**Slave arm for keyhole surgery research**

**Who and why**
- University teams studying remote-controlled keyhole surgery on phantoms and tissue need an arm they can open, measure and modify.
- Staff place it by hand. The surgeon's console then moves a wristed forceps through a port without levering on the abdominal wall.
- It is not for use on patients. Volume: 5 a year.

**Placing**
- Free-standing on a level floor; stand footprint up to 650 x 850 mm; total mass up to 125 kg.
- Reaches a port 750 mm from the point where the arm is carried.
- The phantom's own lifting table sets the port anywhere from 550 to 900 mm above the floor.
- Must not tip under a 120 N sideways push 1.2 m above the floor, in any arm position.

**At the port**
- Fits 10 to 12 mm trocars, with heads up to 50 mm across and 90 mm above the port.
- Swings 70° one way and ±75° the other, at 50°/s.
- Tip works from 60 to 300 mm beyond the port throughout that swing, at 80 mm/s.
- The pivot point drifts less than 3 mm.

**Forceps**
- Payload: 10 N at the jaw tips, in any direction.
- Grip: 12 N at the tips.
- Wrist bends ±80° in two directions; shaft turns ±150°.
- Comes off the arm by hand, without tools, with under 20 N.
- Is washed between sessions; its motors must stay dry.

**Safety and supply**
- On loss of power the arm stays where it is, yet a person can push it off the phantom with 80 N.
- A knock on a control must not free a hand-set joint.
- 24 V DC, 400 W, from an isolated supply. Amplifiers and controller stand in the lab's cabinet; their leads unplug at the stand.

---

**Keeping the port still**

The port decides the layout. A general six-axis arm could hold the pivot point in software, but one control fault would then lever on the abdominal wall. I want the point fixed by metal. A curved rail centred on the port does that. At 300 mm radius, though, 70° takes 370 mm of arc plus the carriage's length, all standing over the port. I choose a double parallelogram, which keeps its pivots away from the port.

Two cranks of 210 mm stand on base pivots 120 mm apart. An upper and a lower bar carry the slide, whose two eyes lie 116 and 210 mm from the port, exactly as the bars' pivots lie on the front crank. The slide therefore turns about a point 180 mm beyond the front pivot. The roll axis, 45° downward, passes through the same point, so neither motion shifts it.

The cranks work from 40° to 140° to the roll axis. At 35° and 145° the bars would be 94 x sin 35° = 54 mm apart. With 28 mm bars and the upper one's 6 mm belly, 20 mm would remain between them. At 145° the lower bar would also come within 116 x sin 35° - 14 - 35 = 18 mm of the housing. ISO 13854 asks 25 mm for a finger, and stopping at 40° and 140° leaves 26 mm in both places. An 8 mm pin in the far front crank leg, 23 mm from the pivot, runs in a groove of the pitch cover and stops them there. At the drive's peak of 54 Nm it carries 54 / 0.023 = 2,350 N. Below 65° the forceps point back at the housing, so the controller limits depth there to 124 mm. That leaves 140 - 65 = 75° with full depth.

**Placing by hand**

Three vertical joints put the port in place. With horizontal joints the brakes would carry the arm's weight, about 120 Nm at full stretch. About vertical axes the weight gives no torque. 10 N at the tip, at most 0.87 + 0.33 = 1.20 m out, asks 12 Nm. I fit 25 Nm spring-applied friction brakes. At the port's radius from the last joint, 25 / 0.42 = 60 N slips one, so a person can push the arm away without power.

The links are 225 mm each, and the roll axis adds 596 x cos 45° = 421 mm, so the port reaches 871 mm. Each joint has two 7007 angular-contact bearings on a hollow 42CrMo4 spindle. The weight and payload moment, about 120 + 12 = 132 Nm, puts 35 MPa into its 35/20 mm section. At shoulder and elbow the 20 mm bore passes the brake and encoder cable. A locknut clamps the brake rotor against a shoulder, which removes the play of its flats. Push buttons release the brakes only while a pedal at the cabinet is held.

The phantom's table has a lift, so the arm needs none. Its port height is fixed at 626 mm.

The stand is a welded steel column on two 15 mm plates tied by four legs. The lower plate, 560 x 760 mm and 50 kg, is set off-centre. Over its +x edge the plates and legs hold 24 kg·m and the stretched arm takes back about 3.5, leaving 200 Nm. A 150 N push at 1.2 m asks 180.

**Swinging the slide**

I take the slide at 2 kg and the carriage with forceps at 1.7 kg. With the shaft level and withdrawn, they ask about 16 Nm of the pitch drive; cranks and bars add 2. Size 17 strain-wave sets, rated 24 Nm, suit both axes. A 0.18 Nm motor gives 0.18 x 2 x 100 x 0.68 = 24.5 Nm at pitch through a bevel pair, and 0.18 x 2.5 x 101 x 0.65 = 29.5 Nm at roll through a belt. At 60°/s the motors run at 2,000 rpm for pitch and 2,525 rpm for roll.

Two 124 mm motors in line need 248 mm, and the housing has 231 mm inside. The pitch motor lies in it and the roll motor goes into a pod below. A crossed-roller bearing carries the roll overhang in 10 mm of length. The cranks stand 39 and 41 mm out to pass the housing, then step in to the 28 mm upper bar.

**Going in and out**

The carriage runs on a 12 mm profile rail under an H-section slide. A 0.8 mm wire rope pulls it from a drum: 0.8 Nm x 0.9 / 11.4 mm = 63 N, against 17 N of carriage weight and 10 N of payload. A screw would have to be aligned with the rail over the whole stroke; a rope forgives small errors there. The tip travels from 39 to 334 mm past the port. At full depth the front holder stays 114 mm above the port, clear of the trocar's head.

**Forceps**

The trocar fixes the shaft at 10 mm. With 0.9 mm of wall in 316 tube, 10 N at the tip bends it about 8 mm if the trocar gives no support, with 106 MPa at the circlip groove.

Four 16 mm gear motors sit behind the forceps and drive through slotted dogs. Three set screws with knurled nuts locked on them free the motor pack by hand, so the forceps are washed without it. One motor turns the shaft; three wind tungsten wire loops. The two strands of each jaw's loop pass the pitch pin on opposite sides, so the loop keeps its length as the wrist bends. The controller only has to turn the jaws' capstans along. Wrist pitch needs 10 N x 27 mm = 0.27 Nm and has 0.40. A jaw, 14 mm long, needs 0.14 and has 0.35.

Two 0.6 mm spring leaves hold the forceps in the carriage. Lifting the near one 2.8 mm, on a 42 mm free length with 0.5 mm preset, takes about 11 N.

**Making five a year**

No mould or die pays at this volume. Links, housing, cranks, bars and slide are milled from 6061-T6 and anodised. The links are hollowed from one face and closed by laser-cut covers, which also carry the brake boards. Round parts are turned, small shafts and pins from 303 stainless. The jaws are 420, hardened. The pitch hub drives its crank by a 17 mm square, held to ±0.01 mm a face. Motors, reducers, bearings, brakes, encoders, rail and rope are bought.

**Cables, assembly and service**

Motor leads run outside in loose loops, with spare length in turns on the floor plate, to two sockets. A third serves the hand-set joints, and the cabinet's leads unplug from all three. Assembly starts with the stand; then come the shoulder with the upper link, the lower link and the wedge. The housing is built on the bench with both drives and bolted on at the neck. Cranks, bars, slide and forceps follow. A new roll belt means parting the arm at the neck.

**Check against the brief**

- **Footprint, mass, reach, port height:** met, with 560 x 760 mm, an estimated 110 kg, 871 mm and 626 mm.
- **Tipping:** met by calculation, 150 N.
- **Swing:** missed for a port on top of the phantom, though the travel is there, 75° at full depth and ±90°. In the middle plane the shaft goes from 26° below level to only 49° above, and the part below level points the tip upward and needs room beside the phantom. A port on top of the phantom gets only the 49° in this plane. For 70° the wedge must tilt the roll axis 45 - 21 = 24° down; reach, port height, tipping and clearances then change, and the last vertical joint needs closer stops, as the upper bar no longer fits under the lower link.
- **Speeds:** met on paper, 60°/s against 50 and 100 mm/s against 80. At 100 mm/s the slide's 35:1 motor runs at 2,930 rpm.
- **Depth and trocar:** met, 39 to 334 mm. The slide can't draw the tip out of the port; that is done by hand.
- **Pivot drift:** missed under full side load if the trocar gives no support. With the tip 60 mm past the port, 10 N moves the shaft about 7 mm at the port, against 3. It needs a guide nearer the port, unless the buyer means the limit without load. Drift without load is to be tested.
- **Payload:** met on drive torque. The shaft's 8 mm bend stays open, as it governs the drift above, and fatigue at the notched circlip groove is still to be worked out.
- **Grip:** met, 25 N alone. Under a full 10 N side load across them, 23 mm jaws would have 0.35 - 0.23 = 0.12 Nm left, or 5 N continuously. At 14 mm, load and 12 N of grip together ask 22 N x 14 mm = 0.31 Nm of the 0.35.
- **Wrist and shaft angles:** met, ±90° and ±180°. Each jaw's wire keeps its lever only to 90° from straight, so with the wrist at 80° to one side the outer jaw could open by just 10°. The controller therefore holds it at 80° and opens only the inner one, by up to 60°, back to 20°.
- **Removal:** no tools, and about 11 N at the near leaf. The pull, which has to overcome the far leaf's detent and the forceps' own weight, is to be tested, as is washing, once the forceps' ball bearings are specified as stainless.
- **Power loss:** met for the hand-set joints, 25 Nm against 12. Roll, pitch and slide have motor brakes, but their torque isn't specified yet; pitch needs 18 / 200 = 0.09 Nm. Shaft rotation, wrist and jaws have only gearhead friction, to be tested. If the wrist stops bent, the motor pack must come off before the forceps can. Plain set screws would ask a hex key for that; with their knurled nuts, fingers turn them.
- **Push-off:** met sideways at 60 N. Missed straight back along the housing: as drawn, the shoulder has the longest lever, 209 mm, and slips only at 25 / 0.209 = 120 N. With the links in line, a push straight along them moves nothing. Is a sideways push enough for the buyer?
- **Knocks:** met as long as the lab's cabinet has the set-up pedal, since a brake then needs pedal and button together.
- **Supply:** 24 V is met, from a medical supply whose rails float. The encoders need 5 V, which a converter makes from the 24; it comes with the arm and goes into the cabinet. The 400 W is to be tested. The amplifiers' peaks add up to 31 A, or 744 W, on a 20 A rail, so the controller holds them to 12 A, 288 W, together. That leaves 112 W for the other rails' 108 and about 2 W lost in the converter.

Three weak spots remain. One rope holds the carriage, and the motor's brake can't help if it breaks. A second rope must be able to hold it alone, and the slide needs room for that. The wrist idlers bend 0.5 mm wire round 4.4 mm, so wire life needs testing. The square's 0.02 mm nominal gap a face could let the tip rock 1.3 mm either way at full depth, once load overcomes the clamping screw's friction. With both parts at their limits the gap is 0.04 mm and the rock 2.7 mm, so the crank needs a slit and a screw that closes it on the square.

The second rope, the wedge for 24°, the shaft guide and the slit crank aren't in the model that follows yet. Next come:

1. Second rope, with its strength and its room in the slide.
2. Wedge, with the sums, clearances and stops it touches.
3. Shaft guide, groove fatigue, slit crank, motor brakes' torque and stainless bearings.
4. The questions to the buyer. Release waits for all four.

design.py (build123d, millimetres) builds the pieces and their assembly, and ends with product, the parts list, where each made piece names the folder of its shop programs. Part 1 of 5:

FILE: design.py
"""Slave arm of a surgical robot: three hand-set joints, a remote-centre linkage, a slide and wristed forceps."""

import functools
import math
from collections import defaultdict
from contextlib import contextmanager

from build123d import *


# ---- Fits and standard parts
SLIP = 0.04  # off the diameter of a spigot or pin that is put in by hand
EASY = 0.1  # the same, where the spigot is large and carries no bearing
PRESS, SNUG = 0.02, 0.01  # off the hole of a dowel, and off the seat of a bearing (N7)
LEAD = 0.5  # lead-in chamfer
DRAW = 0.2  # a core ends so far short of the rings on it, so that its screws clamp them
BOND = 0.05  # off the diameter of a bush that is glued in
PITCH = {1.6: 0.35, 2: 0.4, 2.5: 0.45, 3: 0.5, 4: 0.7, 5: 0.8, 6: 1, 8: 1.25, 12: 1.75}
CLEARANCE = {1.6: 1.8, 2: 2.4, 2.5: 2.9, 3: 3.4, 4: 4.5, 5: 5.5, 6: 6.6, 8: 9, 12: 13}
HEAD_D = {1.6: 3, 2: 3.8, 2.5: 4.5, 3: 5.5, 4: 7, 5: 8.5, 6: 10, 8: 13}  # ISO 4762
COUNTERBORE = {2.5: 5, 3: 6, 4: 8, 5: 9.5}
NUTS = {3: (5.5, 2.4), 4: (7, 3.2), 12: (18, 10.8)}  # ISO 4032: across flats, height
SINK = 2.24  # ISO 10642 head, in thread diameters
BEARINGS = {"683": (3, 7, 3), "686": (6, 13, 5), "6800": (10, 19, 5), "6900": (10, 22, 6), "6805": (25, 37, 7), "7007": (35, 62, 14), "RB3010": (30, 55, 10)}


def circle(d, count, start=0):
    """A bolt circle."""
    return [(d / 2 * math.cos(a), d / 2 * math.sin(a)) for a in (math.radians(start + 360 * k / count) for k in range(count))]


def pairs(xs, y):
    return [(x, side * y) for x in xs for side in (-1, 1)]


def moved(points, x, y):
    return [(a + x, b + y) for a, b in points]


def polar(r, angle):
    return r * math.cos(math.radians(angle)), r * math.sin(math.radians(angle))


# ---- Pose and ranges
TABLE_YAW, UPPER_HEADING, LOWER_HEADING = 3.5, -11.5, -133
ROLL_TILT, CRANK_ANGLE, TOOL_ANGLE = 45, 66, 20
SHOULDER_SWING, ELBOW_SWING, SWIVEL_SWING = 90, 150, 150  # the elbow folds until the swivel's barrel is 15 from the column's collar
ROLL_SWING = 93  # to its stops; the controller turns back at 90
CRANK_RANGE = (40, 140)  # to its stops, from the roll axis; under 65 the tool points at the housing, and the controller lets the insertion go no deeper than 0
INSERTION = (-210, 85)

# ---- Stand
TABLE_TOP, PLATE_X, PLATE_Y, PLATE_T = 520, 500, 464, 15
FLOOR_X, FLOOR_Y, FLOOR_T = (-250, 310), (-528, 232), 15  # it stands a push of 150 N at the links, whichever way the arm is stretched
SLACK_AT = (-40, 10)  # the middle of the leads' loose turn on the floor plate
LEG_D, LEG_THREAD, LEG_STUD, LEG_RELIEF = 20, 12, 48, (9.4, 4)
LEG_L = TABLE_TOP - PLATE_T - FLOOR_T
LEGS = pairs((-196, 196), 186)
TABLE_HOLE, HARNESS_HOLE, HARNESS_AT = 60, 36, (-105, -55)
COLUMN_D, COLUMN_WALL = 108, 3
WINDOW_L, WINDOW_W, WINDOW_Z, WINDOW_HEADING = 46, 24, 620, -28
FOOT_D, FOOT_T, FOOT_BORE, FOOT_SOCKET = 164, 10, 100, 3
FOOT_SCREWS = circle(140, 12, 15 - TABLE_YAW)
COLLAR_D, HEAD_T, HEAD_SPIGOT, HEAD_NOTCH = 112, 12, 6, (52, 10)
HEAD_SCREWS = [polar(50.5, UPPER_HEADING + a) for a in (60, 120, 240, 300)]
PANEL_W, PANEL_H, PANEL_FOOT, PANEL_T, PANEL_AT = 160, 70, 32, 2, (60, -215)
PANEL_SCREWS, SOCKET_D, SOCKET_Z, SOCKETS = [(-60, 24), (60, 24)], 36, 42, (-50, 0, 50)

# ---- Horizontal links
LINK_L, LINK_H, LINK_D, LINK_W, LINK_BLEND, LINK_GAP, LINK_TOP = 225, 86, 90, 62, 10.5, 2, 1241
LINK_WALL, LINK_FLOOR, ROOT_FLOOR, ROOT_ROOM, ROOT_HOLE = 4, 5, 24, 70, 24
LINK_ROOM = (44, 168)
CABLE_NOTCH = (160, 192, 13)
LINK_COVER_D, LINK_COVER_W, LINK_COVER_END, LINK_COVER_T = 87, 59, 178, 3
LINK_COVER_SCREWS = [polar(39, a) for a in (75, 180, 285)] + pairs((173,), 20)
BUTTONS, BUTTON_Z, BUTTON_D, BUTTON_PITCH = (87, 121), 70, 7, 0.75
TAB_HOLES, TAB_HOLE_D, CLIP_SCREWS = [(x - 10, BUTTON_Z + 2) for x in BUTTONS], 4, pairs((90,), 20)
BOARD_L, BOARD_W, BOARD_T, STANDOFF_L, STANDOFF_D, LINK_BOARD_X = 50, 40, 1.6, 8, 4.2, 52
BOARD_SCREWS = pairs((-21, 21), 16)
PLUGS = {"in": (-8.5, 15), "out": (8.5, 15), "encoder 1": (-9, -15), "encoder 2": (9, -15), "brake 1": (-21, 5), "brake 2": (21, 5), "button 1": (-21, -5), "button 2": (21, -5)}

# ---- Positioning joint
SPINDLE_D, BARREL_SEAT, SPINDLE_BEARING = BEARINGS["7007"]
LIP_T, LIP_BORE, SPACER_L = 3, 56, 15
STACK_TOP = LIP_T + 2 * SPINDLE_BEARING + SPACER_L
SPINDLE_BORE, SPINDLE_SHOULDER, SPINDLE_FLANGE, SPINDLE_FLANGE_T, SPINDLE_PITCH = 20, 42, 66, 9, 1.5
SPINDLE_SCREWS, SPINDLE_SINK = circle(53, 6, 30), 5.5
LOCKNUT_D, LOCKNUT_T, THREAD_START, THREAD_RELIEF = 52, 8, STACK_TOP - 0.5, 2.5  # KM7
ENCODER_Z, ENCODER_SEAT, ENCODER_D, ENCODER_T, READER_T = 55, 32, 49, 5, 5
READER_SCREWS = circle(42, 3, 0)
BRAKE_SEAT, BRAKE_FLATS, BRAKE_D, BRAKE_H, BRAKE_SINK = 28, 26, 66, 28, 7.5
BRAKE_SCREWS, BRAKE_CABLE, BRAKE_LEAD = circle(56, 3), (-29.5, 0), -22.5
ROTOR_Z, ROTOR_THREAD, ROTOR_NUT_D, ROTOR_NUT_T = (72, 97), 25, 38, 7  # KM5; at 70 N m it clamps the brake's rotor to the spindle without play
SPINDLE_TOP = ROTOR_Z[1] + ROTOR_NUT_T
BUSH_D, BUSH_BORE, BUSH_L = 7, 6.3, 5
SEAT_TOP, NOTCH_Z = STACK_TOP - 1, 52
STOP_R, STOP_D, STOP_L, STOP_IN, STOP_GROOVE, STOP_DEPTH = 38.5, 8, 24, 18, 8.6, 5
CAP_D, CAP_BORE, CAP_FLANGE_T, CAP_BOTTOM, CAP_FLOOR, CAP_TOP, CAP_HOLE = 74, 68, 3, 66, 71, 110, 33
CAP_SCREWS = circle(82, 4, 45)
LID_T, LID_EDGE, LID_SPIGOT, LID_ROOM, LID_SCREW_Z, LID_SCREWS = 4, 2.5, 7, 63, 106.5, 6
SHOULDER_D, SHOULDER_NECK, SHOULDER_FLANGE_T, SHOULDER_BODY = 88, 25, 8, 92
RING_H, RING_SPIGOT, RING_SPIGOT_H = 18, 40, 2
RING_SPOT_D, RING_SPOT_DEPTH, RING_SPOT_Z, RING_SPOTS = 2.5, 0.6, 15.5, (9, -86)  # count, first angle
COLUMN_TOP = LINK_TOP - LINK_H - LINK_GAP - SHOULDER_NECK - SHOULDER_FLANGE_T
COLUMN_BOTTOM = TABLE_TOP + FOOT_T - FOOT_SOCKET
COLUMN_L = COLUMN_TOP - HEAD_T - COLUMN_BOTTOM

# ---- Size 17 strain-wave set and the 40 mm drive motor
SPLINE_D, SPLINE_T, CUP_D, CUP_L, CUP_BOSS, CUP_BOSS_T, CUP_ROOM, INPUT_D, INPUT_FLAT = 60, 6, 43.5, 27, 27, 3, 45, 6, 2.5
SPLINE_HOLES, SPLINE_TAPS, CUP_SCREWS = circle(54, 6), circle(54, 6, 30), circle(19, 8, 22.5)  # the cup's boss is drilled to order
SPLINE_SINK, HUB_D, HUB_L = 6.5, 14, 6  # set-screw hubs on 6 mm shafts
CUP_PILOT = 1.8  # the depth of the recess that centres a cup by its boss
MOTOR_D, MOTOR_L, MOTOR_PILOT, MOTOR_SHAFT, MOTOR_SCREWS, MOTOR_WALL = 40, 124, 14, 26, circle(24, 4, 45), 5
BELT_W, BELT_T, BELT_PITCH, BELT_SET = 6, 0.8, 2, 0.4  # GT2; the motor shifts so far either way to tension it
DOWEL, DOWEL_IN = (3, 10), 6

# ---- Roll joint; x runs down the roll axis from the wedge's top face, z toward the cranks
WEDGE_D, WEDGE_TIP, WEDGE_END = 96, -46, 68
WEDGE_ROOM, WEDGE_RECESS, SEAL_GROOVE = 48, (30, 42), (68.4, 2.1)
NECK_D, NECK_FLANGE, NECK_FLANGE_T, NECK_SPIGOT, NECK_START, NECK_END, NECK_RING_END = 68, 90, 6, 66, 53, 97, 104
NECK_SCREWS, NECK_DOWEL = circle(80, 8), polar(40, 112.5)
NECK_RING_SCREWS, NECK_RING_SINK = circle(60.5, 12, 15), 3.2
ROLL_HUB_D, ROLL_SEAT, ROLL_BEARING = BEARINGS["RB3010"]
ROLL_BEARING_Z, ROLL_PILOT, ROLL_SHAFT_D, ROLL_BORE = 85, 2, 8, 9
ROLL_SHOULDER, ROLL_SEAL_D, ROLL_SEAL_W = 36, 47, 7  # shaft seal DIN 3760
ROLL_STOP_R, ROLL_STOP_AT, ROLL_STOP, ROLL_STOP_GROOVE = 30.25, 30, (5, 12), 5.6
DOG_X, DOG_W, DOG_R, DOG_SCREW = (85, NECK_RING_END), 10, 43, 100.5
HOME_Z, HOME_SCREWS = -48, [(-7, -50), (7, -50)]  # a straight driver passes the wedge
BOX_W, BOX_TOP, BOX_COVER_T = 70, 35, 2
CASE_X, CASE_WALL, POD_BOTTOM, POD_END = (105, 137), 12, -86, 298
ROLL_END_PLAY = 0.2  # of the roll shaft's collar between its two bearings
ROLL_COLLAR = CASE_X[0] + CASE_WALL + ROLL_END_PLAY, CASE_X[1]
CASE_ROOM, CASE_SINK = (46, 34), 4.5  # round the two pulleys
CASE_SCREWS, POD_FRONT_SCREWS, CASE_DOWELS = pairs((-29.5, 29.5), 25), [(-27, -76), (27, -76)], [(-28, -3.5), (28, -3.5)]
CASE_COVER_END, CASE_COVER_SCREWS, CASE_COVER_Y = 152, (111, 146), 25
ROLL_MOTOR_Z, ROLL_TEETH, ROLL_BELT_X = -60, (60, 24), 127
POD_WALL, POD_END_WALL, POD_FLOOR, POD_SCREWS, POD_CABLE = 5, 12, 4, pairs((292,), 15), [(184, -3), (253, -17)]
POD_SIDE_SCREWS = [(144, -69), (144, -41)]
BOX_END, BOX_HEAD, BOX_ROOM, BOX_WALL, BOX_FLOOR = 449, 386, (151, 382), 6, 5
BOX_COVER_SCREWS, BOX_SCREW_Y, BOX_SLOT, SLOT_R, BOX_BOARD_X = (160, 268, 376), 31.5, (176, 0, 30, 18), 6, 220

# ---- Linkage
REAR_PIVOT, BASE_SPAN, BAR_SPAN, CRANK_L, CRANK_MID = 296, 120, 180, 210, 116
FRONT_PIVOT = REAR_PIVOT + BASE_SPAN
CENTRE = FRONT_PIVOT + BAR_SPAN  # the remote centre
REAR_BOSS, REAR_BOSS_Y, FRONT_BOSS, FRONT_BOSS_Y = 36, 38, 46, 40
PITCH_MOTOR_Y, BRACKET_T, BRACKET_W, BRACKET_TOP, PITCH_SPLINE_Y, PINION_HOLE = 7, 8, 26, 16, -3, 20
BRACKET_SCREWS = [(BOX_ROOM[1] - BRACKET_T / 2, PITCH_MOTOR_Y + y) for y in (-7, 7)]
BEVEL_MODULE, BEVEL_TEETH, BEVEL_FACE, PINION_HUB, WHEEL_HUB = 0.8, (20, 40), 6, 24, 16
WHEEL_FRONT, INPUT_COLLAR = 5.9, 8  # the wheel's front face, from the cones' tip
PITCH_FLATS = [(y - HUB_L / 2 - 2.5, y - HUB_L / 2 + 2.5) for y in (PITCH_SPLINE_Y - SPLINE_T, PITCH_MOTOR_Y + WHEEL_HUB)]
PITCH_SENSOR = moved([polar(27, 120)], REAR_PIVOT, 0)  # the far rear crank covers it through the upper half of its range
PITCH_COVER, PITCH_COVER_SCREWS, PITCH_BEARING_Y = 66, pairs((-26.5, 26.5), 26.5), 24
END_CAP_D, END_CAP_T, END_CAP_SCREWS = 34, 4, circle(27, 4, 45)
PITCH_HUB_D, PITCH_SEAT, PITCH_BEARING = BEARINGS["6805"]
PITCH_RIM, PITCH_SHOULDER, SQUARE, SQUARE_R, CRANK_RECESS, CRANK_RECESS_H = 31, 28, 17, 3.5, 30, 4
SQUARE_BAND = 0.01  # plus or minus, on each face of the hub's square and of the crank's
PIN_D, PIVOT_SEAT, PIVOT_BEARING = BEARINGS["6900"]
SHIM_D, SHIM_T, SLEEVE_BORE, STUB_SPIGOT, STUB_COLLAR, WASHER_T = 13.5, 1, 17, 2, 2, {5: 3.5, 6: 4}
EYE_W, FORK_W, BAR_H, LUG_R = 28, 50, 28, 15
FRONT_CRANK_W, FRONT_CRANK_Y, FRONT_CRANK_STEP = 36, (41, 55), (150, 186)
REAR_CRANK_W, REAR_CRANK_Y, REAR_CRANK_STEP = 26, (39, 49), (85, 186)
CRANK_SHOULDER, CRANK_BLEND = 4, 6.5
CRANK_STOP_R, CRANK_STOP_L = 23, 16  # a pin in the idle crank, which runs in a groove of the pitch cover
PITCH_SENSOR_REACH = REAR_CRANK_Y[0] - LEAD - BOX_W / 2 + BOX_WALL
BAR_FLARE, BAR_BELLY, BAR_BELLY_X, UPPER_FORK, LOWER_FORK = (155, 205), 6, (150, 205, 255), 86, 36
CHANNEL_X, CHANNEL_W, CHANNEL_DEPTH = (24, 136), 38, 22
PIVOT_CAP_D, PIVOT_CAP_T, PIVOT_CAP_SCREWS = 25, 3, circle(17.5, 4, 45)
PIN_SCREW_Y, PIN_SCREW_L = 20, 8

# ---- Slide; x runs up the tool axis from the remote centre, z toward the slide
LOWER_EYE, UPPER_EYE = (polar(r, CRANK_ANGLE - TOOL_ANGLE) for r in (CRANK_MID, CRANK_L))
SLIDE_X, SLIDE_W, SLIDE_Z, SLIDE_WALL, SLIDE_COVER_T, END_PLATE_T, END_PLATE_DROP = (105, 596), 56, (69, 118), 6, 4, 5, 3
SLIDE_ROOM = SLIDE_W - 2 * SLIDE_WALL
WEB_Z, WEB_START, IDLER_WINDOW = (87, 92), 218.5, (542, 586, 10)
ROOT_END, ROOT_WALL, TOWER_FOOT = 218, 6, (122, 166)
SLIDE_SCREW_Y = 24.5
ROOT_SCREWS, SLIDE_COVER_SCREWS = pairs((114, 184, 204), SLIDE_SCREW_Y), pairs((238, 480), SLIDE_SCREW_Y)
END_PLATE_SCREWS = [(y, z) for z in (84, 111) for y in (-25, 25)]
DRIVE_Z, SLIDE_MOTOR_X, SLIDE_MODULE, SLIDE_TEETH, SLIDE_GEAR_W = 95, 152, 1, 42, 6
SLIDE_GEAR_TURN = 180 / SLIDE_TEETH - 90
DRUM_X = SLIDE_MOTOR_X + SLIDE_MODULE * SLIDE_TEETH
SLIDE_MOTOR_D, SLIDE_MOTOR_L, SLIDE_MOTOR_SHAFT, SLIDE_MOTOR_PILOT, SLIDE_MOTOR_SCREWS = 28, 76, 24, 10, circle(21, 4)
FLANGE_W, FLANGE_T, FLANGE_SPIGOT, FLANGE_SCREWS = 35, 4, 14, pairs((-13.5, 13.5), 13.5)
DRUM_CAP_D, DRUM_CAP_T, DRUM_CAP_SPIGOT, DRUM_CAP_SCREWS = 32, 3, 18, circle(25, 3, 30)
ROPE_D, ROPE_Y, ROPE_GROOVE, ROPE_STOP = 0.8, 17.5, 1.2, (2.4, 4)
IDLER_X, IDLER_W, IDLER_PIN = 558, 6, (3, 20)
DRUM_D, DRUM_W, DRUM_RIM, DRUM_RIM_W = 22, 6.4, 25, 8
DRUM_ANCHOR, ANCHOR_Z, DRUM_WRAPS = 8.5, 2.5, (2, 3.5)  # wraps of the lower and the upper run, which pay out 1.2 and 2.9
ROPE_R = (DRUM_D + ROPE_D) / 2
TENSIONER_X, TENSIONER_T, TENSIONER_FORK, SLOT_START, TENSION_SCREWS = (548, 583), 6, 572, 543, (-12, ROPE_Y)
RAIL_X, RAIL_W, RAIL_H, RAIL_SCREWS = (226, 576), 12, 8, [(238.5 + 25 * k, 0) for k in range(14)]  # MGN12
BLOCK_X, BLOCK_L, BLOCK_W, BLOCK_H, BLOCK_Z = 461, 45, 27, 10, 74  # MGN12H
BLOCK_SCREWS = pairs((BLOCK_X - 10, BLOCK_X + 10), 10)
BUMPER_D, BUMPER_L = 8, 7.5
BUMPERS = [(BLOCK_X + end + side * (BLOCK_L + BUMPER_D) / 2, -11) for end, side in zip(INSERTION, (-1, 1))]
LIMITS, TAPE_X, TAPE_Z, LEAD_HOLE = [(240, 82), (566, 82)], (222, 548), (69.5, 76.5), (222, 110)
LIMIT_REACH, LIMIT_SLOT = 7.5, (576.5, 81, 10, 3.5)  # x, z, length, width

# ---- Carriage
CARRIAGE_X, CARRIAGE_W, CARRIAGE_Z, PAD_X = (324, 468), 38, (54, 67), (444, 478)
FRONT_HOLDER_END, GUSSET, HOLDER_FLOOR, FRONT_HOLDER_SCREWS, EARTH_SCREW = 345, (357, 20), 3, pairs((335,), 11), (346, 48)
REAR_HOLDER_X, REAR_HOLDER_D, REAR_HOLDER_SCREWS = (455, 467), 44, pairs((461,), 8)
POST_X, POST_Y, POST_SCREWS, KEEPER_T = (420, 437), (7, 21), [(424.5, 10.5), (432.5, 10.5)], 2
ROPE_STOPS = (POST_X[0] - ROPE_STOP[1], POST_X[1])
READ_X, READ_Y, READ_Z, READ_BRACKET_Z = (452, 470), (-39, -29), (66, 77), 55
READ_BRACKET_SCREWS, READ_SCREWS = [(458, 60), (464, 60)], [(454.5, -34), (467.5, -34)]
FLAG_T, FLAG_H, FLAG_LEAD = 1, 8, 5  # the flag trips each limit switch so far before the bumper
FLAG_X = [x - end + side * FLAG_LEAD for (x, _), end, side in zip(LIMITS, INSERTION, (-1, 1))]
FLAG_FOOT, FLAG_GROOVE, FLAG_SUNK = 11.8, 12, 0.5  # a groove in the carriage keeps the flag square
FLAG_Y = (FLAG_SUNK - CARRIAGE_W / 2 - FLAG_T, FLAG_SUNK - CARRIAGE_W / 2)
LEAF_X, LEAF_Z, LEAF_T, LEAF_SET = (375, 400), (6, 66), 0.6, 0.5
PAWL_Y, PAWL_Z, PAWL_RAMP, NOTCH_FOOT, NOTCH_PLAY, KEY_Z = 15.5, (6, 18), (5.5, 30), 4.7, 0.2, 16  # the ramp's length and angle
LEAF_SCREWS, LEAF_HOLES, PAWL_SCREWS = ([(x, z) for x in (382, 393)] for z in (59, 35, sum(PAWL_Z) / 2))

# ---- Instrument; z runs up the tool axis from the remote centre
SHAFT_D, SHAFT_SEAT, SHAFT_BEARING = BEARINGS["6800"]
SHAFT_BORE, SHAFT_Z, SHAFT_PASSAGE, SHAFT_BEARING_Z, COLLAR_L = 8.1, (-85, 491), 14, 473, 4
COATED_D, COATED_END = 9.9, 326  # under the PTFE; the end that runs in the bearings stays bare
NOSE_D, NOSE_SPIGOT, NOSE_START, NOSE_GROOVE, NOSE_END, NOSE_SOCKET, NOSE_SCREW_Z = 38, 26, 335, 429, 443, (28, 12), 437
CIRCLIP_D, CIRCLIP_T, CIRCLIP_GROOVE = 9.6, 1, 1.1  # DIN 471
CIRCLIP_Z = NOSE_START - COLLAR_L - CIRCLIP_T
DRUM_STEPS = ((33, 454), (NOSE_D, REAR_HOLDER_X[1]), (44, 481), (66, 495), (62, 519))  # diameter, end
SPANNER_D, SPANNER_Z, SPANNER_HOLES = 5, 476, (3, 78)  # count, first angle
UNIT_SPIGOT, UNIT_ROOM, UNIT_FLOOR, UNIT_WINDOW, GEAR_ROOM, PINION_ROOM = 58, 34, 505, 22, 20.5, 13.5
COUPLING_D, COUPLING_END, COUPLING_SCREW_Z, COUPLING_SCREW_TURN = 68, 540, (526, 537), 50
THUMB_NUT = (12, 2.5)  # diameter, height; locked on each set screw of the motor pack, so that fingers turn it
MOTOR_PLATE_D, MOTOR_PLATE_END, MOTOR_PLATE_Z = 66, 548, (543.5, 547, 556)
SHELL_D, SHELL_BORE, SHELL_END, SHELL_LID_T, SHELL_LID_L, SHELL_SCREW_Z = 54, 50, 633, 2, 8, (552, 629)
SHELL_SLOT, UNIT_TURN = (608, 24, 11), 205

# ---- Instrument drive
TOOL_MODULE, TOOL_TEETH, TOOL_GEAR_W, GEAR_HUB_D, GEAR_SCREW_Z = 0.5, (37, 23), 4, 15, 483
TOOL_GEAR_Z = SHAFT_Z[1] - TOOL_GEAR_W
TOOL_MOTORS = circle(TOOL_MODULE * sum(TOOL_TEETH), 4)
TOOL_MOTOR_D, TOOL_MOTOR_L, TOOL_MOTOR_SHAFT, TOOL_MOTOR_SCREW = 16, 58, (3, 11.5), 6.5
TOOL_HUB_D, TOOL_HUB_Z, TOOL_SCREW_Z, TONGUE_W, TONGUE_Z, TONGUE_PLAY = 9, (531.8, 542.5), 538.5, 2.5, (531.5, 535), 0.3
CAPSTAN_PLATE_Z, CAPSTAN_PLATE_SCREWS, CAPSTAN_ROOM = (523, 529), circle(43, 4, 45), 44
UNIT_DOWELS, UNIT_KEY = circle(51, 2, 33), (3, 16)  # the first is the longer key, which also clocks the motor pack
FOOT_JOURNAL, FOOT_SEAT, FOOT_BEARING = BEARINGS["683"]
PINION_FLOOR = TOOL_GEAR_Z - 0.5
WIRE_D, WIRE_Z, WIRE_GROOVE, WIRE_STOP = 0.5, 517, 0.6, 1.5
CAPSTAN_D, CAPSTAN_BARREL, CAPSTAN_FLANGE, CAPSTAN_FLANGE_T, CAPSTAN_THREAD, CAPSTAN_ANCHOR = 5.5, 3, 9, 2.5, 4, 3.4
CAPSTAN_R, CAPSTAN_FOOT = (CAPSTAN_D + WIRE_D) / 2, WIRE_Z - CAPSTAN_BARREL - CAPSTAN_FLANGE_T
HEAD_IDLER_R, HEAD_IDLER_RIM, HEAD_IDLER_HUB, HEAD_IDLER_W, HEAD_IDLER_AT, HEAD_PIN = 3, 6.6, 4, 1.7, 7.4, (2.5, 12)  # R: to the wire's middle
HEAD_POST, HEAD_POST_FOOT, HEAD_CHANNEL, HEAD_IDLER_Z = 20.8, 510.5, 7.8, WIRE_Z - HEAD_IDLER_R
GUIDE_D, GUIDE_T, GUIDE_BORE, GUIDE_L = 11, 3, 6.3, 6

# ---- Wrist
WRIST_Z, WRIST_SPAN, JAW_L, WRIST_PIN, WRIST_PIN_L, JAW_PIN_L = -97, 13, 14, 2.5, 9, 6
CLEVIS_D, CLEVIS_R, CLEVIS_GAP, CLEVIS_THROAT, CLEVIS_SPIGOT_L, CLEVIS_BORE, GUIDE_PIN_Z, SEPTUM_T = 9.6, 4.2, 6.2, 9, 8, 6.8, 4.9, 2
SEPTUM_Z = SHAFT_Z[0] - WRIST_Z + CLEVIS_SPIGOT_L
PULLEY_R, PULLEY_RIM, SLITTER_D, SLITTER_END = 3.45, 3.55, 6, 45  # of the link and of each jaw; R: to the wire's middle
WIRE_PASSAGE = 0.8
PULLEY_ANCHOR = PULLEY_R + (WIRE_PASSAGE - WIRE_D) / 2
WRIST_WEB, WRIST_NECK, WRIST_W, WRIST_GAP, WRIST_THROAT, WRIST_CHEEK = 2, (5.4, 6.2), 6.8, 3.2, 8.2, (4.9, 9.5)  # neck and cheek: width, and where they end or start
WRIST_IDLER_R, WRIST_IDLER_RIM, WRIST_IDLER_W = 2.2, 4.7, 1
WRIST_IDLER_Y = [WRIST_WEB / 2 + SLIP + WRIST_IDLER_W / 2 + k * (WRIST_IDLER_W + SLIP) for k in (0, 1)]
JAW_GROOVE_X, JAW_LUG, JAW_RELIEF, JAW_ROOT, JAW_TIP, JAW_TEETH = 0.8, 1.5, 5.7, 2.4, 1, (8, 2, 3)  # first, pitch, count


# ================================================================ Features

AXES = {"+X": Vector(1, 0, 0), "-X": Vector(-1, 0, 0), "+Y": Vector(0, 1, 0), "-Y": Vector(0, -1, 0), "+Z": Vector(0, 0, 1), "-Z": Vector(0, 0, -1)}
CUT = Mode.SUBTRACT
HOLES = {}  # the holes of each piece, by the name of its function
drilled, drilling = [], [True]


def piece(function):
    """Builds a piece once and notes its holes; make_x.blank() is the same piece before they are drilled."""

    def build(sizes, drill):
        drilled.clear()
        drilling[0] = drill
        shape = function(*sizes)
        HOLES[function.__name__] = list(drilled)
        return shape

    make = functools.cache(functools.wraps(function)(lambda *sizes: build(sizes, True)))
    make.blank = lambda: build((), False)
    return make


def sites(way, level, points, on=Plane.XY):
    """Points on a face, each with the way into it. Points are (x, y), (y, z) or (x, z), as the way leaves them."""
    spread = {"X": lambda a, b: (level, a, b), "Y": lambda a, b: (a, level, b), "Z": lambda a, b: (a, b, level)}[way[1]]
    return [(on.from_local_coords(spread(*p)), on.from_local_coords(AXES[way]) - on.origin) for p in points]


def around(d, z, count, start=0):
    """Sites round a cylinder, pointing at its axis."""
    return [(Vector(x, y, z), Vector(-x, -y, 0).normalized()) for x, y in circle(d, count, start)]


def aimed(at, way):
    return Plane(at, z_dir=-way).location


def section(points):
    """Half section from (diameter, z) corners; a third number chamfers the corner, or rounds it if negative."""
    with BuildSketch() as sketch:
        Polygon(*[(p[0] / 2, p[1]) for p in points], align=None)
        for d, z, size in (p for p in points if len(p) == 3):
            corner = sketch.vertices().sort_by_distance((d / 2, z, 0))[0]
            chamfer(corner, size) if size > 0 else fillet(corner, -size)
    return Plane.XZ * sketch.sketch


def turned(*points, mode=Mode.ADD):
    revolve(section(points), Axis.Z, mode=mode)


def ring(outside, bore, z0, z1, edge=0):
    corner = (edge,) if edge else ()
    turned((bore, z0, *corner), (outside, z0, *corner), (outside, z1, *corner), (bore, z1, *corner))


def pad(xs, ys, zs, radius=0, along="Z", mode=Mode.ADD):
    """A pad or pocket between three pairs of coordinates; its edges along one axis are rounded."""
    plane, a, b, c = {"Z": (Plane.XY, xs, ys, zs), "X": (Plane.YZ, ys, zs, xs), "Y": (Plane.ZX, zs, xs, ys)}[along]
    with BuildSketch() as sketch, Locations((sum(a) / 2, sum(b) / 2)):
        size = abs(a[1] - a[0]), abs(b[1] - b[0])
        RectangleRounded(*size, radius) if radius else Rectangle(*size)
    extrude(plane.offset(min(c)) * sketch.sketch, abs(c[1] - c[0]), dir=plane.z_dir, mode=mode)


def across(width, middle=0):
    return middle - width / 2, middle + width / 2


def round_off(sketch, radius, *points):
    """Rounds the corners of a sketch that lie nearest to the points."""
    fillet([sketch.vertices().sort_by_distance((*p, 0))[0] for p in points], radius)


def holes(where, d, depth, through=False, fit=False, tap=False, sink=0, bore=(0, 0)):
    """Holes at sites. A blind tapped hole is drilled two and a half pitches past its thread."""
    steps = [(bore[0], -0.1), bore, (d, bore[1])] if bore[0] else [(sink + 0.2, -0.1), (d, (sink - d) / 2)] if sink else [(d, -0.1)]
    steps.append((d, depth))
    if tap and not through:
        steps += [(d - PITCH[d], depth), (d - PITCH[d], depth + 2.5 * PITCH[d])]
    outline = Wire.make_polygon([(a / 2, 0, -z) for a, z in ((0, -0.1), *steps, (0, steps[-1][1]))])
    cutter = Solid.revolve(Face(outline), 360, Axis.Z)
    if drilling[0]:
        with Locations(*[aimed(*site) for site in where]):
            add(cutter, mode=CUT)
    drilled.extend(dict(at=at, way=way, d=d, depth=depth, through=through, fit=fit, tap=tap, sink=sink, bore=bore) for at, way in where)


def tapped(where, m, depth, through=False):
    holes(where, m, depth, through, tap=True)


def passing(where, m, depth, sunk=False, bored=0):
    """Clearance holes for screws: plain, countersunk or counterbored."""
    holes(where, CLEARANCE[m], depth, True, sink=SINK * m * sunk, bore=(COUNTERBORE[m], bored) if bored else (0, 0))


def seat(where, d, depth, through=False):
    """A reamed or bored hole, H7, with its lead-in."""
    holes(where, d, depth, through, fit=True, sink=d + 2 * LEAD if d > 8 else 0)


def flat(at, zs, side=1):
    """A flat for a set screw, on +x of a shaft along z."""
    pad((side * at, side * (at + 10)), across(40), zs, mode=CUT)


def tooth(module, teeth, backlash):
    """Points of one involute tooth on +x, from root to root."""
    r = module * teeth / 2
    base, root, tip = r * math.cos(math.radians(20)), r - 1.25 * module, r + module
    involute = lambda at: math.sqrt(max(at / base, 1) ** 2 - 1) - math.acos(min(base / at, 1))
    half = lambda at: math.degrees((math.pi * module - 2 * backlash) / (4 * r) + involute(r) - involute(at))
    radii = [root, *(max(base, root) + (tip - max(base, root)) * k / 3 for k in (1, 2, 3))]
    return [polar(at, -half(at)) for at in radii] + [polar(at, half(at)) for at in radii[::-1]]


def spur_teeth(module, teeth):
    """The outline of a spur gear with a tooth on +x."""
    with BuildSketch() as sketch:
        with BuildLine():
            for k in range(teeth):
                points, following = ([Vector(p).rotate(Axis.Z, 360 * n / teeth) for p in tooth(module, teeth, 0.08 * module)] for n in (k, k + 1))
                Spline(points[:4])
                Line(points[3], points[4])
                Spline(points[4:])
                Line(points[7], following[0])
        make_face()
    return sketch.sketch


def pulley_d(teeth):
    """Outside diameter of a GT2 pulley."""
    return round(teeth * BELT_PITCH / math.pi - 0.5, 1)


def band(d0, d1, span):
    """The outline round two circles, on x at 0 and span."""
    lean = math.degrees(math.acos((d0 - d1) / 2 / span))
    with BuildSketch() as sketch:
        Circle(d0 / 2)
        with Locations((span, 0)):
            Circle(d1 / 2)
        Polygon(polar(d0 / 2, -lean), *moved([polar(d1 / 2, -lean), polar(d1 / 2, lean)], span, 0), polar(d0 / 2, lean), align=None)
    return sketch.sketch


# ================================================================ Stand


@piece
def make_floor_plate():
    with BuildPart() as part:
        pad(FLOOR_X, FLOOR_Y, (0, FLOOR_T), 20)
        tapped(sites("-Z", FLOOR_T, LEGS), LEG_THREAD, FLOOR_T, True)
        tapped(sites("-Z", FLOOR_T, moved(PANEL_SCREWS, *PANEL_AT)), 5, FLOOR_T, True)
    return part.part


@piece
def make_table_plate():
    with BuildPart() as part:
        pad(across(PLATE_X), across(PLATE_Y), (0, PLATE_T), 2)
        with BuildSketch():
            Circle(TABLE_HOLE / 2)
            with Locations(HARNESS_AT):
                Circle(HARNESS_HOLE / 2)
        extrude(amount=PLATE_T, mode=CUT)
        passing(sites("-Z", PLATE_T, LEGS), LEG_THREAD, PLATE_T)
        tapped(sites("-Z", PLATE_T, FOOT_SCREWS), 8, PLATE_T, True)
    return part.part


@piece
def make_leg():
    """It is tightened by two nuts, jammed on its long stud."""
    relief, width = LEG_RELIEF
    low, high = 1 - FLOOR_T, LEG_L + LEG_STUD
    with BuildPart() as part:
        turned((0, low), (LEG_THREAD, low, 1.2), (LEG_THREAD, -width), (relief, -width), (relief, 0), (LEG_D, 0, LEAD), (LEG_D, LEG_L, LEAD),
               (relief, LEG_L), (relief, LEG_L + width), (LEG_THREAD, LEG_L + width), (LEG_THREAD, high, 1.2), (0, high))
    return part.part


@piece
def make_column():
    with BuildPart() as part:
        ring(COLUMN_D, COLUMN_D - 2 * COLUMN_WALL, 0, COLUMN_L)
        with BuildSketch(Plane.YZ), Locations((0, WINDOW_Z - COLUMN_BOTTOM)):
            SlotOverall(WINDOW_L, WINDOW_W, rotation=90)
        extrude(amount=COLUMN_D, mode=CUT)
    return part.part


@piece
def make_column_foot():
    socket, floor = COLUMN_D + 0.3, FOOT_T - FOOT_SOCKET
    with BuildPart() as part:
        turned((FOOT_BORE, 0, LEAD), (FOOT_D, 0, LEAD), (FOOT_D, FOOT_T, 1), (socket, FOOT_T, LEAD), (socket, floor), (FOOT_BORE, floor))
        passing(sites("-Z", FOOT_T, FOOT_SCREWS), 8, FOOT_T)
    return part.part


@piece
def make_column_head():
    spigot, low = COLUMN_D - 2 * COLUMN_WALL - 0.4, -HEAD_T - HEAD_SPIGOT
    with BuildPart() as part:
        turned((SHOULDER_BODY + 0.2, low, LEAD), (spigot, low, 1), (spigot, -HEAD_T), (COLLAR_D, -HEAD_T), (COLLAR_D, 0, LEAD), (SHOULDER_BODY + 0.2, 0, LEAD))
        pad((-HEAD_NOTCH[0], 0), across(HEAD_NOTCH[1]), (low, 0), 4.5, mode=CUT)  # the trunk cable passes here, beside the cap's flange
        tapped(sites("-Z", 0, HEAD_SCREWS), 5, 9.5)
    return part.part


@piece
def make_socket_panel():
    with BuildPart() as part:
        with BuildSketch(Plane.YZ) as side:
            Polygon((0, 0), (PANEL_FOOT, 0), (PANEL_FOOT, PANEL_T), (PANEL_T, PANEL_T), (PANEL_T, PANEL_H), (0, PANEL_H), align=None)
            round_off(side, PANEL_T, (PANEL_T, PANEL_T))
            round_off(side, 2 * PANEL_T, (0, 0))
        extrude(amount=PANEL_W / 2, both=True)
        passing(sites("-Z", PANEL_T, PANEL_SCREWS), 5, PANEL_T)
        holes(sites("+Y", 0, [(x, SOCKET_Z) for x in SOCKETS]), SOCKET_D + 0.4, PANEL_T, True)
    return part.part


# ================================================================ Positioning links and joints


def barrel_features(x):
    """Bearing seat, cap threads and stop pin hole of a positioning joint."""
    centre = [(x, 0)]
    seat(sites("-Z", LINK_H, centre), CAP_D, LINK_H - SEAT_TOP)
    seat(sites("-Z", SEAT_TOP, centre), BARREL_SEAT, SEAT_TOP - LIP_T)
    holes(sites("-Z", LIP_T, centre), LIP_BORE, LIP_T, True)
    tapped(sites("-Z", LINK_H, moved(CAP_SCREWS, x, 0)), 4, 9)
    seat(sites("+Z", 0, [(x - STOP_R, 0)]), STOP_D - PRESS, STOP_IN + 1.5)


def stop_groove(r, pin, width, middle, swing):
    """An arc groove whose ends meet a stop pin."""
    half = swing - math.degrees((width - pin) / 2 / r)
    with BuildSketch() as groove:
        SlotArc(Edge.make_circle(r, start_angle=180 - half, end_angle=180 + half), width, rotation=middle - 180)
    return groove.sketch


def spindle_seat(z, way, swing):
    """Recess for a spindle's flange, and the groove that stops the joint."""
    seat(sites(way, z, [(0, 0)]), SPINDLE_FLANGE, SPINDLE_FLANGE_T)
    extrude(Pos(0, 0, z) * stop_groove(STOP_R, STOP_D, STOP_GROOVE, 180, swing), STOP_DEPTH, dir=AXES[way], mode=CUT)


def keyhole(d, width, end, radius):
    with BuildSketch() as sketch:
        Circle(d / 2)
        Rectangle(end, width, align=(Align.MIN, Align.CENTER))
        round_off(sketch, radius, (end, width), (end, -width))
    return sketch.sketch


def link(open_z, swing, button_side):
    """A horizontal link, hollowed from the face at open_z; the spindle of the joint before it is bolted to the other face."""
    seat_z, inward, outward = LINK_H - open_z, *(("-Z", "+Z") if open_z else ("+Z", "-Z"))
    level = lambda depth: open_z + depth * AXES[inward].Z
    room = LINK_W - 2 * LINK_WALL
    with BuildPart() as part:
        with BuildSketch() as plan:
            with Locations((0, 0), (LINK_L, 0)):
                Circle(LINK_D / 2)
            Rectangle(LINK_L, LINK_W, align=(Align.MIN, Align.CENTER))
            fillet(plan.vertices().filter_by(lambda v: abs(abs(v.Y) - LINK_W / 2) < 0.01), LINK_BLEND)
        extrude(amount=LINK_H)
        extrude(Pos(0, 0, open_z) * keyhole(LINK_COVER_D, LINK_COVER_W, LINK_COVER_END, 6.5), LINK_COVER_T, dir=AXES[inward], mode=CUT)
        extrude(Pos(0, 0, open_z) * keyhole(ROOT_ROOM, room, LINK_ROOM[1], LINK_BLEND), LINK_H - ROOT_FLOOR, dir=AXES[inward], mode=CUT)
        pad(LINK_ROOM, across(room), (open_z, level(LINK_H - LINK_FLOOR)), LINK_BLEND, mode=CUT)
        pad((CABLE_NOTCH[0], CABLE_NOTCH[1] + CABLE_NOTCH[2]), across(CABLE_NOTCH[2]), (NOTCH_Z, LINK_H), 6.2, mode=CUT)
        barrel_features(LINK_L)
        spindle_seat(seat_z, outward, swing)
        floor = seat_z + SPINDLE_FLANGE_T * AXES[outward].Z
        holes(sites(outward, floor, [(0, 0)]), ROOT_HOLE, ROOT_FLOOR - SPINDLE_FLANGE_T, True)
        tapped(sites(outward, floor, SPINDLE_SCREWS), 5, 10)
        tapped(sites(inward, level(LINK_COVER_T), LINK_COVER_SCREWS), 3, 6.5)
        for points, d in (([(x, BUTTON_Z) for x in BUTTONS], BUTTON_D + 0.2), (TAB_HOLES, TAB_HOLE_D)):
            holes(sites("-Y" if button_side > 0 else "+Y", button_side * LINK_W / 2, points), d, LINK_WALL, True)
        if not open_z:
            holes(sites("-Z", LINK_H, CLIP_SCREWS), 3, LINK_FLOOR, True, tap=True, sink=SINK * 3)  # for the leads' clips
    return part.part


@piece
def make_upper_link():
    return link(LINK_H, SHOULDER_SWING, -1)


@piece
def make_lower_link():
    return link(0, ELBOW_SWING, 1)


@piece
def make_link_cover():
    with BuildPart() as part:
        extrude(keyhole(LINK_COVER_D - 0.5, LINK_COVER_W - 0.5, LINK_COVER_END - 0.25, 6.5), LINK_COVER_T)
        passing(sites("-Z", LINK_COVER_T, LINK_COVER_SCREWS), 3, LINK_COVER_T, sunk=True)
        holes(sites("-Z", LINK_COVER_T, moved(BOARD_SCREWS, LINK_BOARD_X, 0)), STANDOFF_D, LINK_COVER_T, True)
    return part.part


@piece
def make_shoulder_housing():
    flange = SHOULDER_NECK + SHOULDER_FLANGE_T
    with BuildPart() as part:
        turned((0, 0), (SHOULDER_D, 0, LEAD), (SHOULDER_D, SHOULDER_NECK), (COLLAR_D, SHOULDER_NECK, LEAD), (COLLAR_D, flange), (SHOULDER_BODY, flange), (SHOULDER_BODY, LINK_H, 1), (0, LINK_H))
        barrel_features(0)
        pad((-COLLAR_D / 2, 0), across(CABLE_NOTCH[2]), (NOTCH_Z, LINK_H), mode=CUT)
        passing(sites("+Z", SHOULDER_NECK, [(x, -y) for x, y in HEAD_SCREWS]), 5, SHOULDER_FLANGE_T)
    return part.part


@piece
def make_swivel_ring():
    with BuildPart() as part:
        turned((ROOT_HOLE, -RING_SPIGOT_H), (RING_SPIGOT - SLIP, -RING_SPIGOT_H, LEAD), (RING_SPIGOT - SLIP, 0), (LINK_D, 0, LEAD), (LINK_D, RING_H, LEAD), (ROOT_HOLE, RING_H))
        spindle_seat(RING_H, "-Z", SWIVEL_SWING)
        passing(sites("-Z", RING_H - SPINDLE_FLANGE_T, SPINDLE_SCREWS), 5, RING_H - SPINDLE_FLANGE_T)
        holes(around(LINK_D, RING_SPOT_Z, *RING_SPOTS), RING_SPOT_D, RING_SPOT_DEPTH)
    return part.part


@piece
def make_spindle():
    low, (shoulder, nut) = -LINK_GAP - SPINDLE_FLANGE_T, ROTOR_Z
    relief = lambda d, z: [(d - 2.4, z - THREAD_RELIEF), (d - 2.4, z), (d, z)]
    with BuildPart() as part:
        turned((SPINDLE_BORE, low, 1), (SPINDLE_FLANGE - EASY, low, LEAD), (SPINDLE_FLANGE - EASY, -LINK_GAP, LEAD), (SPINDLE_SHOULDER, -LINK_GAP), (SPINDLE_SHOULDER, LIP_T),
               (SPINDLE_D, LIP_T), (SPINDLE_D, THREAD_START - THREAD_RELIEF), *relief(SPINDLE_D, THREAD_START), (SPINDLE_D, ENCODER_Z, 1),
               (ENCODER_SEAT - SLIP, ENCODER_Z), (ENCODER_SEAT - SLIP, shoulder, 0.3), (BRAKE_SEAT - SLIP, shoulder), (BRAKE_SEAT - SLIP, nut - DRAW - THREAD_RELIEF, LEAD),
               *relief(ROTOR_THREAD, nut - DRAW), (ROTOR_THREAD, SPINDLE_TOP, 1), (SPINDLE_BORE, SPINDLE_TOP, LEAD))
        for side in (-1, 1):
            flat((BRAKE_FLATS - SLIP) / 2, (shoulder, SPINDLE_TOP), side)
        passing(sites("-Z", -LINK_GAP, SPINDLE_SCREWS), 5, SPINDLE_FLANGE_T, bored=SPINDLE_SINK)
    return part.part


@piece
def make_outer_spacer():
    with BuildPart() as part:
        ring(BARREL_SEAT - 0.2, LIP_BORE - 1, 0, SPACER_L, LEAD)
    return part.part


@piece
def make_inner_spacer():
    with BuildPart() as part:
        ring(SPINDLE_SHOULDER, SPINDLE_D + 0.2, 0, SPACER_L, LEAD)
    return part.part


@piece
def make_retainer():
    """A notched sleeve under the cap, faced to suit at assembly so that the cap clamps the outer rings."""
    with BuildPart() as part:
        ring(CAP_D - 0.2, LIP_BORE, STACK_TOP, CAP_BOTTOM, LEAD)
        pad((-CAP_D, 0), across(CABLE_NOTCH[2]), (NOTCH_Z, CAP_BOTTOM), mode=CUT)
    return part.part


@piece
def make_cap():
    top, sleeve, floor = LINK_H + CAP_FLANGE_T, CAP_D - SLIP, CAP_FLOOR - CAP_BOTTOM
    with BuildPart() as part:
        turned((CAP_HOLE, CAP_BOTTOM), (sleeve, CAP_BOTTOM, LEAD), (sleeve, LINK_H), (LINK_D, LINK_H), (LINK_D, top, LEAD), (CAP_D, top), (CAP_D, CAP_TOP),
               (CAP_BORE, CAP_TOP, LEAD), (CAP_BORE, CAP_FLOOR), (CAP_HOLE, CAP_FLOOR))
        passing(sites("-Z", top, CAP_SCREWS), 4, CAP_FLANGE_T)
        tapped(sites("+Z", CAP_BOTTOM, BRAKE_SCREWS), 4, floor, True)
        passing(sites("+Z", CAP_BOTTOM, READER_SCREWS), 2.5, floor)
        holes(sites("+Z", CAP_BOTTOM, [BRAKE_CABLE]), BUSH_D, floor, True)
        tapped(around(CAP_D, LID_SCREW_Z, LID_SCREWS, 15), 3, (CAP_D - CAP_BORE) / 2 + 0.1, True)
    return part.part


@piece
def make_cap_lid():
    with BuildPart() as part:
        turned((0, 0), (LID_ROOM, 0), (LID_ROOM, -LID_SPIGOT), (CAP_BORE - SLIP, -LID_SPIGOT, LEAD), (CAP_BORE - SLIP, 0), (CAP_D, 0), (CAP_D, LID_T, -LID_EDGE), (0, LID_T))
    return part.part


# ================================================================ Roll joint. Round pieces have the roll axis as z, and x toward the pod

WEDGE_TOP = Plane((0, 0, 0), x_dir=(-1, 0, 1), z_dir=(-1, 0, -1))


@piece
def make_wedge():
    (recess, deep), (groove, width) = WEDGE_RECESS, SEAL_GROOVE
    with BuildPart() as part:
        turned((0, WEDGE_TIP), (WEDGE_D, WEDGE_TIP), (WEDGE_D, WEDGE_END, LEAD), (groove, WEDGE_END, LEAD), (groove, WEDGE_END - width), (NECK_SPIGOT, WEDGE_END - width),
               (NECK_SPIGOT, WEDGE_ROOM), (recess, WEDGE_ROOM), (recess, deep), (0, deep))
        split(bisect_by=WEDGE_TOP, keep=Keep.BOTTOM)
        seat(sites("-Z", 0, [(0, 0)], WEDGE_TOP), RING_SPIGOT, RING_SPIGOT_H + 0.5)
        tapped(sites("-Z", 0, SPINDLE_SCREWS, WEDGE_TOP), 5, 10)
        tapped(sites("-Z", WEDGE_END, NECK_SCREWS), 4, 12)
        seat(sites("-Z", WEDGE_END, [NECK_DOWEL]), DOWEL[0] - PRESS, DOWEL_IN + 1.5)
    return part.part


@piece
def make_neck():
    flange, spline, bearing = WEDGE_END + NECK_FLANGE_T, NECK_START + SPLINE_T, ROLL_BEARING_Z
    with BuildPart() as part:
        turned((SPLINE_D, NECK_START, LEAD), (NECK_SPIGOT - SLIP, NECK_START, 1), (NECK_SPIGOT - SLIP, WEDGE_END), (NECK_FLANGE, WEDGE_END), (NECK_FLANGE, flange, LEAD), (NECK_D, flange),
               (NECK_D, NECK_END), (ROLL_SEAT, NECK_END, LEAD), (ROLL_SEAT, bearing), (CUP_ROOM, bearing), (CUP_ROOM, spline), (SPLINE_D, spline))
        passing(sites("+Z", WEDGE_END, NECK_SCREWS), 4, NECK_FLANGE_T)
        tapped(sites("+Z", spline, SPLINE_HOLES), 3, 7.5)
        tapped(sites("-Z", NECK_END, NECK_RING_SCREWS), 3, 7.5)
        seat(sites("+Z", WEDGE_END, [NECK_DOWEL]), DOWEL[0] + SLIP / 2, NECK_FLANGE_T, True)
    return part.part


@piece
def make_neck_ring():
    """Its spigot clamps the roller bearing's split outer ring, and its flange stands clear of the neck. It carries the shaft seal and the stop pin."""
    start, flange, seal = ROLL_BEARING_Z + ROLL_BEARING, NECK_END + DRAW, NECK_RING_END - ROLL_SEAL_W
    with BuildPart() as part:
        turned((CUP_ROOM, start), (ROLL_SEAT - SLIP, start, 0.3), (ROLL_SEAT - SLIP, flange), (NECK_D, flange), (NECK_D, NECK_RING_END),
               (ROLL_SEAL_D, NECK_RING_END, LEAD), (ROLL_SEAL_D, seal), (CUP_ROOM, seal))
        passing(sites("-Z", NECK_RING_END, NECK_RING_SCREWS), 3, NECK_RING_END - flange, bored=NECK_RING_SINK)
        seat(sites("-Z", NECK_RING_END, [polar(ROLL_STOP_R, ROLL_STOP_AT)]), ROLL_STOP[0] - PRESS, NECK_RING_END - flange, True)
        tapped(around(NECK_D, DOG_SCREW, 1), 2.5, 6)
    return part.part

@piece
def make_roll_dog():
    with BuildPart() as part:
        pad((NECK_D / 2 - 2, DOG_R), across(DOG_W), DOG_X)
        turned((0, DOG_X[0]), (NECK_D, DOG_X[0]), (NECK_D, DOG_X[1]), (0, DOG_X[1]), mode=CUT)
        passing(around(2 * DOG_R, DOG_SCREW, 1), 2.5, DOG_R - NECK_D / 2 + 0.2, bored=4)
    return part.part


@piece
def make_roll_hub():
    """It centres the cup, and seats on the floor of the gear case's pilot."""
    start, end = NECK_START + CUP_L, CASE_X[0] + ROLL_PILOT
    with BuildPart() as part:
        turned((ROLL_BORE, start), (CUP_BOSS, start), (CUP_BOSS, start - CUP_PILOT, 0.3), (ROLL_SHOULDER, start - CUP_PILOT, LEAD), (ROLL_SHOULDER, ROLL_BEARING_Z),
               (ROLL_HUB_D, ROLL_BEARING_Z), (ROLL_HUB_D, end, LEAD), (ROLL_BORE, end))
        passing(sites("+Z", start, CUP_SCREWS), 4, end - start)
    return part.part


@piece
def make_roll_spacer():
    """The seal runs on it. It is faced to suit at assembly, to nip the bearing's inner ring by 0.01 when the hub seats."""
    with BuildPart() as part:
        ring(ROLL_SHOULDER, ROLL_HUB_D + SLIP, ROLL_BEARING_Z + ROLL_BEARING, CASE_X[0], LEAD)
    return part.part


@piece
def make_roll_shaft():
    start, collar, width, d = NECK_START - HUB_L, ROLL_COLLAR[0], BEARINGS["686"][2], INPUT_D - SLIP / 2
    with BuildPart() as part:
        turned((0, start), (d, start, LEAD), (d, collar), (ROLL_SHAFT_D, collar), (ROLL_SHAFT_D, CASE_X[1]), (d, CASE_X[1]), (d, CASE_X[1] + width, LEAD), (0, CASE_X[1] + width))
        flat(INPUT_FLAT, (start, start + HUB_L))
        flat(INPUT_FLAT + 1, (CASE_X[1] - 8, CASE_X[1]))
    return part.part


# The prismatic pieces of the housing have the roll axis as x


def unrolled(points):
    """A round piece's bolt circle as (y, z) of the housing."""
    return [(y, -x) for x, y in points]


@piece
def make_gear_case():
    top, wall = BOX_TOP - BOX_COVER_T, CASE_X[0] + CASE_WALL
    _, outer, width = BEARINGS["686"]
    with BuildPart() as part:
        pad(CASE_X, across(BOX_W), (POD_BOTTOM, top))
        extrude(Plane.YZ.offset(wall) * Rot(0, 0, -90) * band(*CASE_ROOM, -ROLL_MOTOR_Z), CASE_X[1] - wall, dir=(1, 0, 0), mode=CUT)
        extrude(Plane.YZ.offset(CASE_X[0]) * stop_groove(ROLL_STOP_R, ROLL_STOP[0], ROLL_STOP_GROOVE, ROLL_STOP_AT - 90, ROLL_SWING), STOP_DEPTH, dir=(1, 0, 0), mode=CUT)
        seat(sites("+X", CASE_X[0], [(0, 0)]), ROLL_HUB_D + SLIP, ROLL_PILOT)
        seat(sites("-X", wall, [(0, 0)]), outer - SNUG, width)
        holes(sites("-X", wall - width, [(0, 0)]), ROLL_BORE + 1, CASE_WALL - width - ROLL_PILOT, True)
        tapped(sites("+X", CASE_X[0] + ROLL_PILOT, unrolled(CUP_SCREWS)), 4, CASE_WALL - ROLL_PILOT, True)
        passing(sites("+X", CASE_X[0], CASE_SCREWS + POD_FRONT_SCREWS), 4, CASE_X[1] - CASE_X[0], bored=CASE_SINK)
        seat(sites("-X", CASE_X[1], CASE_DOWELS), DOWEL[0] + SLIP / 2, DOWEL[1] - DOWEL_IN + 1.5)
        tapped(sites("+X", CASE_X[0], HOME_SCREWS), 2, 6)
        tapped(sites("-Z", top, pairs(CASE_COVER_SCREWS[:1], CASE_COVER_Y)), 2.5, 5.5)
    return part.part


@piece
def make_case_cover():
    with BuildPart() as part:
        pad((CASE_X[0], CASE_COVER_END - 0.3), across(BOX_W), (BOX_TOP - BOX_COVER_T, BOX_TOP), 0.5)
        passing(sites("-Z", BOX_TOP, pairs(CASE_COVER_SCREWS, CASE_COVER_Y)), 2.5, BOX_COVER_T, sunk=True)
    return part.part


@piece
def make_pod():
    with BuildPart() as part:
        pad((CASE_X[1], POD_END), across(BOX_W), (POD_BOTTOM, -BOX_TOP))
        pad((CASE_X[1] + POD_END_WALL, POD_END - POD_END_WALL), across(BOX_W - 2 * POD_WALL), (POD_BOTTOM + POD_FLOOR, -BOX_TOP), 8.5, mode=CUT)
        pad((CASE_X[1], CASE_X[1] + POD_END_WALL), across(INPUT_D + 1), (ROLL_MOTOR_Z, -BOX_TOP), mode=CUT)  # lets the motor's shaft down
        holes(sites("+X", CASE_X[1], [(0, ROLL_MOTOR_Z)]), MOTOR_PILOT + 2 * BELT_SET, POD_END_WALL, True)
        holes(sites("+X", CASE_X[1], moved(MOTOR_SCREWS, 0, ROLL_MOTOR_Z)), 3 + 2 * BELT_SET, POD_END_WALL, True, bore=(6.5, POD_END_WALL - MOTOR_WALL))
        tapped(sites("+X", CASE_X[1], POD_FRONT_SCREWS), 4, 9)
        tapped(sites("-Z", -BOX_TOP, POD_SCREWS), 4, 9)
        tapped(sites("+Y", -BOX_W / 2, POD_SIDE_SCREWS), 3, 7.5)  # for the leads' earth tags
    return part.part
